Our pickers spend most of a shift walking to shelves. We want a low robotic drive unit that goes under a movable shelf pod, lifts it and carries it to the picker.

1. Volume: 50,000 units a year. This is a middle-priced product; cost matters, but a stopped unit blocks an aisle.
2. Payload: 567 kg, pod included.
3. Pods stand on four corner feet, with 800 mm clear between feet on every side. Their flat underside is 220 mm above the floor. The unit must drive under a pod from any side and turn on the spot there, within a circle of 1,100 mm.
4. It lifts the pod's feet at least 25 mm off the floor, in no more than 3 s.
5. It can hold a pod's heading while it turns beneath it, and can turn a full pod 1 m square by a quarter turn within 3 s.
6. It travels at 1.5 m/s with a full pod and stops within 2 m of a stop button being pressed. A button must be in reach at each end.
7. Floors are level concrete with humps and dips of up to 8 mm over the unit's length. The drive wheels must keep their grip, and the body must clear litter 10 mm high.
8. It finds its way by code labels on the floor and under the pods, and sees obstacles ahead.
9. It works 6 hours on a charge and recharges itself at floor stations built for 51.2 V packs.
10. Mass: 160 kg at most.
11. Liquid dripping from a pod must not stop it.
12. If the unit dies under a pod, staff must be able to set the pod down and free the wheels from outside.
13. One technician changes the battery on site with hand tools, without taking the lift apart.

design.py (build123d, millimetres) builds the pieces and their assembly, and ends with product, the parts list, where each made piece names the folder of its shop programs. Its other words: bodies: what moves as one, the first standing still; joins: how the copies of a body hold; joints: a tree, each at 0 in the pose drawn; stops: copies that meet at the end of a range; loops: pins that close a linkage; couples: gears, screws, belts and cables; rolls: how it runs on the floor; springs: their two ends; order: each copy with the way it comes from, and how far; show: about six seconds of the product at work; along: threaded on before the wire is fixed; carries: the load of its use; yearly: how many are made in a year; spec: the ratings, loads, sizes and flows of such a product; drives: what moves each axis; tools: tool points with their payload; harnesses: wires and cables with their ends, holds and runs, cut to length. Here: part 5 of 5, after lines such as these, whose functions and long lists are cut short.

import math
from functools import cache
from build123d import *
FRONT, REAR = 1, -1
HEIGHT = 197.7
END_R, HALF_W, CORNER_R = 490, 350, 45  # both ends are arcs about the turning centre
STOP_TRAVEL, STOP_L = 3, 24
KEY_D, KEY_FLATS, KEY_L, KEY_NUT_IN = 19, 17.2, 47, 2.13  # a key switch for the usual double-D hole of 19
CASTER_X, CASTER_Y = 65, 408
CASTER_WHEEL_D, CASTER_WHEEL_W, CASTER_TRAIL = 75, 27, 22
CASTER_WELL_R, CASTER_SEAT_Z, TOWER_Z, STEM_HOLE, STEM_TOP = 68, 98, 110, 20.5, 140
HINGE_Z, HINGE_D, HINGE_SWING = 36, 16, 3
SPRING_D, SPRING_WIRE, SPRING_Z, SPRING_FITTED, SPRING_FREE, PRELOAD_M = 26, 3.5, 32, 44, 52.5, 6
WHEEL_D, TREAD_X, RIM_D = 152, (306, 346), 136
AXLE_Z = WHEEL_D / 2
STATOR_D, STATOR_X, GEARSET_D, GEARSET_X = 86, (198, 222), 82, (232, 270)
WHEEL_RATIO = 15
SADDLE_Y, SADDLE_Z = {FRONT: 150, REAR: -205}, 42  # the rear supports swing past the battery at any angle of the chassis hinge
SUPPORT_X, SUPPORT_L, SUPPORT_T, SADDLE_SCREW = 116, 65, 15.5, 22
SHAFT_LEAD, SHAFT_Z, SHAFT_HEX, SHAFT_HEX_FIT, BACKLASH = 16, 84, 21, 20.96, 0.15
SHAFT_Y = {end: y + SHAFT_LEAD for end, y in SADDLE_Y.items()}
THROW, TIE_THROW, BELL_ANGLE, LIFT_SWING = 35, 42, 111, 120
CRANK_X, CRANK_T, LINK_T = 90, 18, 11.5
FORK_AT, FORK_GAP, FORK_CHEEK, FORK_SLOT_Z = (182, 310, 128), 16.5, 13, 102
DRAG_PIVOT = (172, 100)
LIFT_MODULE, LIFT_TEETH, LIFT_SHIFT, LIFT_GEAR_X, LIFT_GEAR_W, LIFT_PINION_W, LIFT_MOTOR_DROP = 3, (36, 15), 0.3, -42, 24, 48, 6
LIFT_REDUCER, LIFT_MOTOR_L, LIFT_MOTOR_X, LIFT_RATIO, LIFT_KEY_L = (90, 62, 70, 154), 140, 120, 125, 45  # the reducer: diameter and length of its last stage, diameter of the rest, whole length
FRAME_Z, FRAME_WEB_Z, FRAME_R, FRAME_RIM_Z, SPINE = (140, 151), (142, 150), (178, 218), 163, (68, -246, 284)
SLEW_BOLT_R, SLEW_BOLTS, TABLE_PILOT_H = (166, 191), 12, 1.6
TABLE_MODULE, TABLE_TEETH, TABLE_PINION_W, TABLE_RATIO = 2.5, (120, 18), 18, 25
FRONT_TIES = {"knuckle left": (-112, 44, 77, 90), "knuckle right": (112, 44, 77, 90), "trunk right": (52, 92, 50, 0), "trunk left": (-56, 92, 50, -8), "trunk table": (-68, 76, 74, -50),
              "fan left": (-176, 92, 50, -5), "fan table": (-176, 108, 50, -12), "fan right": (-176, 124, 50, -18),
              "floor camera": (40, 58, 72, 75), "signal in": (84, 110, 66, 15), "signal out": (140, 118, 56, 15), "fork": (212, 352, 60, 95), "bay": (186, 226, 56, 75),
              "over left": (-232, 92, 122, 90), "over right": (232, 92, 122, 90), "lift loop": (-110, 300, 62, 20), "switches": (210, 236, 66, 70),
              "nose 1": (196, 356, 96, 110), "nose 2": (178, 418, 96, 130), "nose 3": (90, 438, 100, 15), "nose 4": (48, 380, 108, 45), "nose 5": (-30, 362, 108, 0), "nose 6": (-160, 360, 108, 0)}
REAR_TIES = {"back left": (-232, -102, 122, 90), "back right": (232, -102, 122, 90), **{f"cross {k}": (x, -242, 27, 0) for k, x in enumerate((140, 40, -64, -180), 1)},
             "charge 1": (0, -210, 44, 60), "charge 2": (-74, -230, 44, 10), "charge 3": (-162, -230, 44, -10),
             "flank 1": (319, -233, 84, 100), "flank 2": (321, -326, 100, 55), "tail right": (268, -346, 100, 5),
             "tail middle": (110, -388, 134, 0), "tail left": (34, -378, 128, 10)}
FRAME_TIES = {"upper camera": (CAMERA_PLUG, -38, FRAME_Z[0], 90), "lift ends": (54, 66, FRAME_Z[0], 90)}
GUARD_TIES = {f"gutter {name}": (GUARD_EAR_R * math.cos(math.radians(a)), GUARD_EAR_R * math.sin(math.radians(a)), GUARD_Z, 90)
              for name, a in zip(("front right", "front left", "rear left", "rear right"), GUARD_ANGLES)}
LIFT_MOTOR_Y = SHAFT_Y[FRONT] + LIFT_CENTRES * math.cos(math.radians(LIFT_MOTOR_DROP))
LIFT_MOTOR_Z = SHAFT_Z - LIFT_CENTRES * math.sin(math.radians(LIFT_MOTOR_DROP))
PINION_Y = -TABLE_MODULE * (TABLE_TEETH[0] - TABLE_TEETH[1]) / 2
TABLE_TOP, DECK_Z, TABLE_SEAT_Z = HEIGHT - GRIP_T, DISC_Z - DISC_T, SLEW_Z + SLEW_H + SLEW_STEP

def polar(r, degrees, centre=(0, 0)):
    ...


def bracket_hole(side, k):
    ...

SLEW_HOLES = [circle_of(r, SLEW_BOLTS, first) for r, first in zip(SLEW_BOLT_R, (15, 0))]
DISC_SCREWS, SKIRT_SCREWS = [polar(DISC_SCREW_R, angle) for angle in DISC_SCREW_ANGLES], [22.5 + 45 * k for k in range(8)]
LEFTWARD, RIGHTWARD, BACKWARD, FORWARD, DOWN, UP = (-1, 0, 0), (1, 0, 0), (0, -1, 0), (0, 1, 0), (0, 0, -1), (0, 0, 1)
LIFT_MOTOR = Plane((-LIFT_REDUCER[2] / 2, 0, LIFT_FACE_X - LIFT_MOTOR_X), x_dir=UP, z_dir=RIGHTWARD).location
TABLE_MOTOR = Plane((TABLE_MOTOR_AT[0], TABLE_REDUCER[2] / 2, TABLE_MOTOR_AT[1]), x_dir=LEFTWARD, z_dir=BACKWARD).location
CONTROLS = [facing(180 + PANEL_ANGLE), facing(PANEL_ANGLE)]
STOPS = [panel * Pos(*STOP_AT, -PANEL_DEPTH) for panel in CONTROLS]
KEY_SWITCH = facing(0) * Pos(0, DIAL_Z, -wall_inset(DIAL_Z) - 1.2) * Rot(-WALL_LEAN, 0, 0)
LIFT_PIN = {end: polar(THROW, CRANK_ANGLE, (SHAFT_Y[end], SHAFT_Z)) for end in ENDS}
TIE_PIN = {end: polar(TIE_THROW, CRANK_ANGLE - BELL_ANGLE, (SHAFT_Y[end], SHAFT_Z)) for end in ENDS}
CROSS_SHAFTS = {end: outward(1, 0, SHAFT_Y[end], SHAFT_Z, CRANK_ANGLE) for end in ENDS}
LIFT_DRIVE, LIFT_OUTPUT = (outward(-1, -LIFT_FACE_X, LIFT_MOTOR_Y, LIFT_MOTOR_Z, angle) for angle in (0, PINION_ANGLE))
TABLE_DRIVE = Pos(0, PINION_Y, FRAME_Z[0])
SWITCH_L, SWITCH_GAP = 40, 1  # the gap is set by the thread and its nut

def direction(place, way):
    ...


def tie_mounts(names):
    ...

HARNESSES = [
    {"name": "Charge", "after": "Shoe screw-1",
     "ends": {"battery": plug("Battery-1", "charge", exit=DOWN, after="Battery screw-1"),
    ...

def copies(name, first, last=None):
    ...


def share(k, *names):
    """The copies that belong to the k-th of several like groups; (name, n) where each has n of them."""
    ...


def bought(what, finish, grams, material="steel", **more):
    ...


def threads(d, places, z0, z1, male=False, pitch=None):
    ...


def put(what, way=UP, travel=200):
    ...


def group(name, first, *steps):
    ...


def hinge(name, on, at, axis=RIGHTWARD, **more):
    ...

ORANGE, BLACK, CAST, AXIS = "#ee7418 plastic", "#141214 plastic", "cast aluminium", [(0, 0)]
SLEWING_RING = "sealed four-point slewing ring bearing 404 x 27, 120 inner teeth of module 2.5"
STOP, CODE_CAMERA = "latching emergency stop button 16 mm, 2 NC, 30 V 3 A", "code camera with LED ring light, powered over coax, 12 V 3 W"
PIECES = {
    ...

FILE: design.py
    "Slewing outer ring": bought(SLEWING_RING, "steel", 5000), "Slewing gear ring": bought(SLEWING_RING, "steel", 5200, threads=threads(8, SLEW_HOLES[0], TABLE_SEAT_Z, TABLE_SEAT_Z - 17)),
    "Stop switch": bought(STOP, "#c9961a plastic", 9, "PA6", threads=threads(16, AXIS, -12, 0, True, 1)), "Stop button": bought(STOP, "#b5321e plastic", 7, "PA6"),
    "Stop nut": bought("panel nut M16 x 1", BLACK, 1, "PA6", threads=threads(16, AXIS, 0, 4, pitch=1)),
    "Code camera": bought(CODE_CAMERA, "#23282a paint", 150, "aluminium"), "Light diffuser": bought(CODE_CAMERA, "#cfcfc8 plastic", 8, "PC"),
    "Depth camera": bought("obstacle depth camera, powered over coax, 12 V 4 W", "#30343c paint", 180, "aluminium"),
    "Dock sensor": bought("docking sensor with infrared link and status lamp, CAN, 12 V 2 W", "#8a8a8c plastic", 160, "PC"),
    "Proximity switch": bought("flush inductive proximity switch M8 x 1, range 2 mm, PNP, 10 to 30 V", "stainless steel", 12, threads=threads(8, AXIS, 0, SWITCH_L, True, 1)),
    "Battery": bought("sealed LiFePO4 battery pack 51.2 V 20 Ah, 40 A and 60 A peak, with BMS protection, isolated CAN, fuses, thermistors, a main relay on a key loop and a switched charge port", "#2b3440 paint", 13000),
    "Servo drive": bought("four-axis servo drive 80 V, 10 A rated and 25 A peak an axis, with inrush limiter, brake chopper, separately fed brake outputs, a brake release input, "
                          "and a galvanically isolated control port for CAN, quick stop and safe torque off", "#3a3f46 paint", 950, "aluminium"),
    "Braking resistor": bought("aluminium-clad braking resistor with leads, 2.2 ohm 100 W, 4 kJ a pulse", "aluminium", 120, "aluminium"),
    "Computer": bought("fanless vision computer with three coax camera inputs and dual-band Wi-Fi, 12 V 10 W", "#3a3f46 paint", 380, "aluminium"),
    "Antenna": bought("dual-band Wi-Fi blade antenna, 2.4 and 5 GHz", BLACK, 25, "ABS"),
    "Key switch": bought("three-pole key switch 19 mm, off, run and tow, 60 V 2 A", BLACK, 35, "PA6", threads=threads(KEY_D, AXIS, -12, 0, True, 1)),
    "Key nut": bought("panel nut M19 x 1", "nickel", 3, "brass", threads=threads(KEY_D, AXIS, 0, 3, pitch=1)),
    "Service inlet": bought("panel feed-through XT30, 60 V 15 A", "#8a8a8c plastic", 6, "PA6"), "Stud cover": bought("push-on insulating cover for an M5 stud and its lug", "red plastic", 2, "PVC"),
    "Contactor": bought("sealed DC contactor 100 V 50 A, coil 12 V 3 W", BLACK, 190, "PBT-GF30"),
}

NAMED_SIDES = [(1, "left", -1), (2, "right", 1)]
NAMED_ENDS = [(1, "front", FRONT), (2, "rear", REAR)]
NAMED_QUARTERS = [(2 * e + s - 2, f"{fore} {hand}", fore, end, side) for e, fore, end in NAMED_ENDS for s, hand, side in NAMED_SIDES]
BASE_PINS, FRAME_PINS = copies("Drive dowel", 1, 2) + copies("Diamond pin", 1, 2), copies("Hanger dowel", 1, 5) + copies("Diamond pin", 3)

BODIES = {
    "front chassis": ["Front base-1"],
    "rear chassis": [*share(1, "Rear base", "Ballast", ("Ballast bolt", 2), ("Hinge bush", 4), ("Buffer", 4), "Battery", ("Battery screw", 4), "Contactor", ("Stud cover", 2), "Power board", "Rear cover", ("Side screw", 2),
                            ("Cover bracket", 2), ("Cover bracket screw", 4), "Rear window", "Status lens", "Dock sensor", "Key switch", "Key nut", "Service inlet", ("Inlet screw", 2)),
                     *copies("Unit screw", 9, 10), *tie_mounts(REAR_TIES), *tie_mounts(GUARD_TIES)[2:],
                     *share(2, "Caster stem", "Caster washer", "Caster nut", ("Saddle pin", 2), ("Saddle screw", 4), ("Cover screw", 2), ("Cover sleeve", 2), "Number panel", "Control panel", ("Panel screw", 6), ("Lamp lens", 3),
                            "Lamp board", ("Lamp board screw", 2), "Stop switch", "Stop nut", ("Sensor screw", 2), ("Board screw", 4), ("Drip guard", 2), ("Guard screw", 4))],
    "lift frame": [*share(1, "Lift frame", ("Shaft hanger", 4), ("Hanger dowel", 5), ("Hanger bolt", 12), ("Shaft bush", 4), "Pinion bearing outer", ("Drag pin", 2), "Motor hanger", "Lift reducer", "Lift motor", ("Lift reducer screw", 4),
                          "Table reducer", "Table motor", ("Table reducer screw", 4), "Slewing outer ring", ("Slewing bolt", SLEW_BOLTS), "Switch bracket", ("Switch bracket screw", 2), ("Proximity switch", 3), ("Switch nut", 3)),
                   *share(2, "Code camera", "Light diffuser", ("Camera screw", 4)), "Diamond pin-3", *tie_mounts(FRAME_TIES)],
    "turntable": share(1, "Table plate", "Slewing gear ring", ("Table bolt", SLEW_BOLTS), "Index screw", "Skirt", ("Skirt screw", 8), "Grip ring", "Inner disc", ("Disc screw", len(DISC_SCREWS))),
    "lift pinion": share(1, "Lift pinion", "Lift output", "Lift key", "Pinion bearing inner", "Pinion washer") + ["End screw-6"], "lift rotor": ["Lift rotor-1"],
    "table pinion": ["Table pinion-1", "Table output-1", "Table key-1"] + share(5, "End washer", "End screw"), "table rotor": ["Table rotor-1"],
    **{f"{name} support": share(k, "Support", ("Support bush", 2)) for k, name, *_ in NAMED_QUARTERS}}
# The floor sets the hinge; the springs keep both casters on it, and the buffers stop it when the unit is hoisted
JOINTS = [hinge("chassis hinge", "front chassis", (0, 0, HINGE_Z), moves="rear chassis", range=[-HINGE_SWING, HINGE_SWING], holds_by="load")]
JOINS, LOOPS, COUPLES, DRIVES, STOPS_MET = [], [], [], [], []
for k, hand, side in NAMED_SIDES:
    BODIES |= {f"{hand} wheel": share(k, "Wheel hub", "Tyre", "Wheel shaft", "Planet carrier", ("Wheel bearing inner", 2), "Wheel key", "Wheel cap", ("Wheel cap screw", 3), "Hub washer", "Hub screw"),
               f"{hand} rotor": share(k, "Rotor shaft", "Wheel rotor", "Sun gear", "Rotor bearing inner", "Sun bearing inner", "Brake disc", "Encoder disc"),
               f"{hand} drag link": share(k, "Drag link", ("Drag bush", 2)), f"{hand} tie link": share(k, "Tie link", ("Tie bush", 2))}
    JOINTS += [hinge(f"{hand} wheel", "front chassis", (side * sum(TREAD_X) / 2, 0, AXLE_Z)), hinge(f"{hand} rotor", "front chassis", (side * STATOR_X[0], 0, AXLE_Z)),
               hinge(f"{hand} drag link", "front chassis", (side * FORK_AT[0], *FORK_AT[1:]))]
    COUPLES.append({"follows": f"{hand} rotor", "drive": f"{hand} wheel", "ratio": WHEEL_RATIO, "between": share(k, "Sun gear", "Planet carrier"), "unit": True})
    # With the lift up the controller ramps at 20 N m a wheel. A quick stop is held to 1.3 m/s2, with 36 at most. The spring brakes give 37.5: about 1.5 m/s2 under a full pod, which folds the hinge at 2.1, and more under a light one.
    DRIVES.append({"joint": f"{hand} wheel", "by": share(k, "Wheel stator", "Wheel rotor"), "rated": 18, "peak": 40, "speed": 1290, "brake": True})
    JOINS += [[*share(k, a, b), how] for a, b, how in [("Tyre", "Wheel hub", "overmould"), ("Wheel rotor", "Rotor shaft", "press"), ("Lip seal", "Drive housing", "press"),
                                                      ("Bearing plate", "Drive housing", "press"), ("Wheel stator", "Drive housing", "press"),
                                                      ("Rotor bearing inner", "Rotor shaft", "press"), ("Sun bearing inner", "Rotor shaft", "press"), ("Encoder disc", "Rotor shaft", "glue")]]
    JOINS += [[copy, f"{owner}-{k}", "press"] for name, owner in [("Wheel bearing inner", "Wheel shaft"), ("Drag bush", "Drag link"), ("Tie bush", "Tie link")] for copy in share(k, (name, 2))]
JOINTS += [hinge("frame pitch", "left drag link", (-FORK_AT[0], *DRAG_PIVOT), moves="lift frame"),
           hinge("lift", "lift frame", (0, SHAFT_Y[FRONT], SHAFT_Z), moves="front cranks", range=[0, LIFT_SWING], after={"chassis hinge": 0}), hinge("rear cranks", "lift frame", (0, SHAFT_Y[REAR], SHAFT_Z)),
           hinge("lift pinion", "lift frame", (0, LIFT_MOTOR_Y, LIFT_MOTOR_Z)), hinge("lift rotor", "lift frame", (LIFT_DRIVE * LIFT_MOTOR).position, FORWARD),
           hinge("turntable", "lift frame", (0, 0, TABLE_SEAT_Z), UP), hinge("table pinion", "lift frame", (0, PINION_Y, FRAME_Z[0]), UP),
           hinge("table rotor", "lift frame", (TABLE_DRIVE * TABLE_MOTOR).position, FORWARD)]
LOOPS.append({"between": ["right drag link", "lift frame"], "at": [FORK_AT[0], *DRAG_PIVOT], "axis": RIGHTWARD})
for k, hand, side in NAMED_SIDES:
    JOINTS.append(hinge(f"{hand} tie link", "front cranks", (side * (CRANK_X - 6), *TIE_PIN[FRONT])))
    LOOPS.append({"between": [f"{hand} tie link", "rear cranks"], "at": [side * (CRANK_X - 6), *TIE_PIN[REAR]], "axis": RIGHTWARD})
for k, name, fore, end, side in NAMED_QUARTERS:
    JOINTS.append(hinge(f"{name} support", f"{fore} chassis", (side * SUPPORT_X, SADDLE_Y[end], SADDLE_Z)))
    LOOPS.append({"between": [f"{name} support", f"{fore} cranks"], "at": [side * SUPPORT_X, *LIFT_PIN[end]], "axis": RIGHTWARD})
    JOINS += [[copy, f"Support-{k}", "press"] for copy in share(k, ("Support bush", 2))]
    JOINS.append([*share(k, "Shaft bush", "Shaft hanger"), "press"])
for k, fore, end in NAMED_ENDS:
    x, y = -end * CASTER_X, end * CASTER_Y
    BODIES |= {f"{fore} cranks": share(k, "Cross shaft", *[(name, 2) for name in ("Crank", "End washer", "End screw", "Crank pin", "Tie pin")]),
               f"{fore} caster swivel": [f"Caster fork-{k}"], f"{fore} stop": [f"Stop button-{k}"]}
    JOINTS += [hinge(f"{fore} caster swivel", f"{fore} chassis", (x, y, CASTER_SEAT_Z), UP),
               {"name": f"{fore} stop", "type": "slide", "on": f"{fore} chassis", "moves": f"{fore} stop", "at": list(STOPS[k - 1].position), "axis": direction(STOPS[k - 1], DOWN),
                "range": [0, STOP_TRAVEL], "holds_by": share(k, "Stop switch", "Stop button")}]
    STOPS_MET += [{"joint": f"{fore} stop", "at": at, "between": share(k, "Stop button", "Stop switch")} for at in (0, STOP_TRAVEL)]
    for s, hand, side in NAMED_SIDES:
        BODIES[f"{fore} caster {hand} wheel"] = [f"Caster wheel-{2 * k + s - 2}"]
        JOINTS.append(hinge(f"{fore} caster {hand} wheel", f"{fore} caster swivel", (x + side * CASTER_WHEEL_W / 2, y - CASTER_TRAIL, CASTER_WHEEL_D / 2)))
    JOINS += [[copy, f"{fore.title()} cover-1", "press"] for copy in share(k, ("Cover sleeve", 2))]
    JOINS += [[copy, f"Control panel-{k}", "glue"] for copy in share(k, ("Lamp lens", 3))]
BODIES["front cranks"] += ["Lift gear-1", "Gear key-1", *copies("Stop pin", 1, 2)]
JOINS += [["Pinion bearing inner-1", "Lift pinion-1", "press"], ["Pinion bearing outer-1", "Motor hanger-1", "press"], *[[copy, "Lift gear-1", "press"] for copy in copies("Stop pin", 1, 2)]]
# The gear is shrunk on, and the tie mounts hold by their barbs
JOINS += [["Lift gear-1", "Cross shaft-1", "press"], *[[copy, "Contactor-1", "press"] for copy in copies("Stud cover", 1, 2)], *[[copy, f"Drip guard-{k}", "press"] for k, copy in enumerate(tie_mounts(GUARD_TIES), 1)],
          ["Grip ring-1", "Table plate-1", "glue"], ["Data plate-1", "Front base-1", "glue"], ["Status lens-1", "Rear window-1", "glue"], *[[copy, "Rear base-1", "glue"] for copy in copies("Buffer", 1, 4)],
          *[[copy, owner, "press"] for owner, held in [("Front base-1", tie_mounts(FRONT_TIES) + BASE_PINS), ("Rear base-1", tie_mounts(REAR_TIES) + copies("Hinge bush", 1, 4)),
                                                       ("Lift frame-1", tie_mounts(FRAME_TIES) + FRAME_PINS)] for copy in held]]
COUPLES += [{"follows": "lift pinion", "drive": "lift", "ratio": -LIFT_TEETH[0] / LIFT_TEETH[1], "between": ["Lift pinion-1", "Lift gear-1"]},
            {"follows": "lift rotor", "drive": "lift pinion", "ratio": LIFT_RATIO, "between": ["Lift rotor-1", "Lift output-1"], "unit": True},
            {"follows": "table pinion", "drive": "turntable", "ratio": TABLE_TEETH[0] / TABLE_TEETH[1], "between": ["Table pinion-1", "Slewing gear ring-1"]},
            {"follows": "table rotor", "drive": "table pinion", "ratio": TABLE_RATIO, "between": ["Table rotor-1", "Table output-1"], "unit": True}]
# At the lift's peak its reducer bears 188 N m and, with the pinion's outboard bearing, 3.4 kN.
DRIVES += [{"joint": "lift", "by": ["Lift motor-1", "Lift rotor-1"], "rated": 360, "peak": 450, "speed": 70, "brake": True},
           {"joint": "turntable", "by": ["Table motor-1", "Table rotor-1"], "rated": 100, "peak": 150, "speed": 90, "brake": True}]


def module_steps(k, hand, side):
    """A wheel module is filled from its inner end, plate and stator with the housing at 100 C; the wheel goes on from the outer one."""
    out, inner = (side, 0, 0), (-side, 0, 0)
    one = lambda *names: share(k, *names)
    return [group(f"{hand} axle", one("Wheel shaft"), put(share(2 * k - 1, "Wheel bearing inner", "Wheel bearing outer"), inner, 60), put(share(2 * k, "Wheel bearing inner", "Wheel bearing outer"), out, 60),
                  put(one("Wheel key"), (0, side, 0), 30)),
            group(f"{hand} shield", one("End shield"), put(one("Rotor bearing inner", "Rotor bearing outer"), inner, 30)),  # pressed on by the inner ring, with the shaft standing on its far end
            group(f"{hand} rotor", one("Rotor shaft"), put(one("Wheel rotor"), inner, 80), put(one("Sun bearing inner", "Sun bearing outer"), out, 40), put(f"@{hand} shield", inner, 50)),
            group(f"{hand} cap", one("Motor cap"), put(one("Grommet"), inner, 20)),
            group(f"{hand} wheel", one("Wheel hub"), put(one("Tyre"), out, 60), put(one("Wheel cap"), out, 30), put(one(("Wheel cap screw", 3)), out, 30)),  # the tyre comes moulded on its hub
            group(f"{hand} module", one("Drive housing"), put(f"@{hand} axle", inner), put(one("Ring gear case", "Planet carrier", "Sun gear"), inner), put(one(("Gear set screw", 4)), inner),
                  put(one("Bearing plate"), inner), put(one("Wheel stator"), inner), put(f"@{hand} rotor", inner),
                  put(one("Brake magnet", "Brake disc"), inner), put(one(("Brake screw", 3)), inner),
                  put(one("Encoder", "Encoder disc"), inner), put(one(("Encoder screw", 2)), inner), put(f"@{hand} cap", inner), put(one(("Motor cap screw", 4)), inner),
                  put(one("Lip seal"), out, 40), put(one("Fender"), out, 80), put(one(("Fender screw", 2)), out, 60), put(f"@{hand} wheel", out, 80), put(one("Hub washer"), out, 30), put(one("Hub screw"), out, 40))]


def caster_steps(k):
    return [put(share(k, "Caster stem", "Caster fork", ("Caster wheel", 2)), DOWN), put(f"Caster washer-{k}"), put(f"Caster nut-{k}")]


def panel_steps(k, fore):
    out, inner = direction(CONTROLS[k - 1], UP), direction(CONTROLS[k - 1], DOWN)
    return [group(f"{fore} controls", f"Control panel-{k}", put(share(k, ("Lamp lens", 3)), inner, 50), put(share(k, "Stop switch", "Stop button"), out, 60), put(f"Stop nut-{k}", inner, 50),
                  put(f"Lamp board-{k}", inner, 50), put(share(k, ("Lamp board screw", 2)), inner, 50)), put(f"@{fore} controls"), put(f"Number panel-{k}")]

def shaft_steps(k, fore):
    steps = [put("Gear key-1", direction(CROSS_SHAFTS[FRONT], RIGHTWARD), 30), put("Lift gear-1", LEFTWARD), put(copies("Stop pin", 1, 2), RIGHTWARD, 40)] if k == 1 else []
    hangers = []
    for s, hand, side in NAMED_SIDES:
        n = 2 * k + s - 2
        hangers.append(group(f"{fore} {hand} hanger", f"Shaft hanger-{n}", put(f"Shaft bush-{n}", (-side, 0, 0), 30)))
        steps.append(put(f"@{fore} {hand} hanger", (side, 0, 0), 100))
    return [*hangers, group(f"{fore} shaft", f"Cross shaft-{k}", *steps)]


ORDER = [
    {"put": ["Front base-1"]}, put(tie_mounts(FRONT_TIES) + BASE_PINS), *caster_steps(1),
    put(copies("Shoe insulator", 1, 2), DOWN), put(copies("Shoe insulator", 3, 4)), put(copies("Contact shoe", 1, 2), DOWN), put(copies("Shoe sleeve", 1, 4)), put(copies("Shoe screw", 1, 4)),
    group("rear chassis", "Rear base-1", put(["Hinge bush-1", "Hinge bush-3"], LEFTWARD, 30), put(["Hinge bush-2", "Hinge bush-4"], RIGHTWARD, 30), put(copies("Buffer", 1, 4) + tie_mounts(REAR_TIES)),
          put("Ballast-1", DOWN), put(copies("Ballast bolt", 1, 2)), *caster_steps(2)),
    put("@rear chassis", BACKWARD, 300), put("Hinge pin-1", LEFTWARD, 300), put("Hinge pin-2", RIGHTWARD, 300), put(copies("Hinge set screw", 1, 2)),
    *[put(copies(name, 1, n)) for name, n in [("Spring", 2), ("Spring seat", 2), ("Spring bracket", 2), ("Bracket screw", 4), ("Preload nut", 2), ("Preload screw", 2)]],
    *[step for k, hand, side in NAMED_SIDES for step in [*module_steps(k, hand, side), {"put": [f"@{hand} module"], "path": [[0, 0, 200]]}]], put(copies("Drive bolt", 1, 8)),
    put(share(1, "Code camera", "Light diffuser")), put(copies("Camera screw", 1, 4)),
    put(share(1, "Servo drive", "Computer", "Contactor", "Main board", "Power board")), put(copies("Unit screw", 1, 10) + copies("Board screw", 1, 8)),
    put(share(1, "Antenna", "Braking resistor")), put(copies("Foot screw", 1, 6)),
    *[step for k, name, *_ in NAMED_QUARTERS for step in [group(f"{name} support", f"Support-{k}", put(share(k, ("Support bush", 2)), RIGHTWARD, 30), put(f"Saddle pin-{k}", RIGHTWARD, 60)), put(f"@{name} support")]],
    put(copies("Saddle screw", 1, 8)),
    *[step for k, fore, _ in NAMED_ENDS for step in shaft_steps(k, fore)],
    *[group(f"{hand} cranks", f"Tie link-{k}", put(share(k, ("Tie bush", 2)), RIGHTWARD, 30), put([f"Crank-{k}", f"Crank-{k + 2}"], (side, 0, 0), 30), put([f"Tie pin-{k}", f"Tie pin-{k + 2}"], (-side, 0, 0), 50))
      for k, hand, side in NAMED_SIDES],
    group("linkage", "@left cranks", *[put(f"@{name}", RIGHTWARD, 50) for name in ("front shaft", "rear shaft", "right cranks")],
          *[put([f"{name}-{k}", f"{name}-{k + 2}"], (side, 0, 0), 40) for k, _, side in NAMED_SIDES for name in ("End washer", "End screw")]),
    *[group(f"{hand} drag link", f"Drag link-{k}", put(share(k, ("Drag bush", 2)), RIGHTWARD, 30)) for k, hand, _ in NAMED_SIDES],
    group("lift gearmotor", share(1, "Lift reducer", "Lift motor", "Lift rotor", "Lift output"), put("Lift key-1", direction(LIFT_OUTPUT, RIGHTWARD), 80)),
    group("lift drive", "Motor hanger-1", put("@lift gearmotor", RIGHTWARD, 80), put(copies("Lift reducer screw", 1, 4), LEFTWARD, 80)),
    group("lift pinion", "Lift pinion-1", put(share(1, "Pinion bearing inner", "Pinion bearing outer"), LEFTWARD, 40)),  # pressed on by the inner ring, with the pinion standing on the anvil
    group("lift", "Lift frame-1", put(FRAME_PINS + tie_mounts(FRAME_TIES), DOWN), put(share(1, "Table reducer", "Table motor", "Table rotor", "Table output"), DOWN),
          put(copies("Table reducer screw", 1, 4)), {"put": ["Table key-1"], "path": [[0, -8, 0], [0, 0, 60]]}, put("Table pinion-1"), put("End washer-5"), put("End screw-5"),
          put("Switch bracket-1", DOWN), put(copies("Switch bracket screw", 1, 2), DOWN), put(copies("Proximity switch", 1, 2), RIGHTWARD, 60), put(copies("Switch nut", 1, 2), RIGHTWARD, 60),
          put("@linkage", DOWN), put(copies("Hanger bolt", 1, 8), DOWN), put("@lift drive", DOWN), put(copies("Hanger bolt", 9, 12)),
          *[put(copy, LEFTWARD, 250) for copy in ("@lift pinion", "Pinion washer-1", "End screw-6")],
          *[put(copy, (side, 0, 0), 60) for k, hand, side in NAMED_SIDES for copy in (f"@{hand} drag link", f"Drag pin-{k}")],
          put(share(1, "Slewing outer ring", "Slewing gear ring")), put(copies("Slewing bolt", 1, SLEW_BOLTS)),
          put(share(2, "Code camera", "Light diffuser")), put(copies("Camera screw", 5, 8)), put("Proximity switch-3"), put("Switch nut-3")),
    put("@lift"),  # on the line's hoist, whose nest also holds supports and drag links at their angles until they are pinned
    *[step for k, hand, side in NAMED_SIDES for step in [put([f"Crank pin-{k}", f"Crank pin-{k + 2}"], (side, 0, 0), 300), put(f"Fork pin-{k}", (side, 0, 0), 250),
                                                         {"put": [f"Fork clip-{k}"], "path": [[0, -side * 20, 0], [0, 0, 100]]}]],
    put(copies("Stud cover", 1, 2)), put("Battery-1"), put(copies("Battery screw", 1, 4)), put(copies("Cover bracket", 1, 2)), put(copies("Cover bracket screw", 1, 4)),
    *[step for k, fore, _ in NAMED_ENDS for step in panel_steps(k, fore)],
    group("rear strip", "Rear window-1", put("Key switch-1", direction(KEY_SWITCH, UP), 80), put("Key nut-1", direction(KEY_SWITCH, DOWN), 80), put("Service inlet-1", FORWARD, 80), put(copies("Inlet screw", 1, 2), FORWARD, 80)),
    put("@rear strip"), put("Front bezel-1"), put(copies("Panel screw", 1, 12)), put("Status lens-1"),
    {"put": ["Depth camera-1"], "path": [[0, -8, 0], [0, 0, 150]]}, {"put": ["Dock sensor-1"], "path": [[0, 62, 0], [0, 0, 150]]}, put(copies("Sensor screw", 1, 4)),
    *[step for k, name in enumerate(GUARD_TIES, 1) for step in [group(name, f"Drip guard-{k}", put(tie_mounts([name]), DOWN, 20)), put(f"@{name}")]], put(copies("Guard screw", 1, 8)),
    # The skirt is sprung open and wrapped round the rim
    group("table", "Table plate-1", put("Index screw-1", DOWN), put("Skirt-1", DOWN), *[put(f"Skirt screw-{k + 1}", (*polar(1, a), 0), 30) for k, a in enumerate(SKIRT_SCREWS)], put("Grip ring-1")),
    put("@table"), put(copies("Table bolt", 1, SLEW_BOLTS)), put("Inner disc-1"), put(copies("Disc screw", 1, len(DISC_SCREWS))),
    *[step for k, fore, _ in NAMED_ENDS for step in [group(f"{fore} cover", f"{fore.title()} cover-1", put(share(k, ("Cover sleeve", 2)), DOWN, 20)), put(f"@{fore} cover")]],
    put(copies("Cover screw", 1, 4)), put("Side screw-1", LEFTWARD, 30), put("Side screw-2", RIGHTWARD, 30), put("Data plate-1", LEFTWARD, 30)]

PAYLOAD = 567
product = {
    "name": "Warehouse drive unit",
    "yearly": 50000,
    "pieces": PIECES, "bodies": BODIES, "joins": JOINS, "joints": JOINTS, "loops": LOOPS, "couples": COUPLES, "drives": DRIVES,
    "stops": [{"joint": "chassis hinge", "at": -HINGE_SWING, "between": ["Buffer-1", "Front base-1"]}, {"joint": "chassis hinge", "at": HINGE_SWING, "between": ["Buffer-2", "Front base-1"]}, *STOPS_MET],
    "springs": [{"copy": f"Spring-{k}", "from": ["rear chassis", [*bracket_hole(side, 0), SPRING_Z]], "to": ["front chassis", [*bracket_hole(side, 0), SPRING_Z + SPRING_FITTED]]} for k, _, side in NAMED_SIDES],
    "rolls": {"along": FORWARD, "wheels": [[f"{hand} wheel", f"Tyre-{k}"] for k, hand, _ in NAMED_SIDES]
              + [[f"{fore} caster {hand} wheel", f"Caster wheel-{2 * k + s - 2}"] for k, fore, _ in NAMED_ENDS for s, hand, _ in NAMED_SIDES]},
    "tools": [{"on": "Table plate-1", "at": [0, 0, HEIGHT], "payload_kg": PAYLOAD}],
    "carries": [{"on": ["Grip ring-1"], "newtons": round(PAYLOAD * 9.81)}],
    "harnesses": HARNESSES,
    "order": ORDER,
    "show": [{"move": {"roll": 500, "chassis hinge": 0}, "seconds": 1.3}, {"move": {"lift": LIFT_SWING, "chassis hinge": 0}, "seconds": 2}, {"move": {"turntable": 90}, "seconds": 1.2},
             {"move": {"roll": 0}, "seconds": 1.3}, {"move": {"lift": 0, "chassis hinge": 0}, "seconds": 2}],
    "spec": {"size": [2 * HALF_W, 2 * END_R, HEIGHT], "grams": 140000, "volts": 51.2, "run_hours": 6},
}
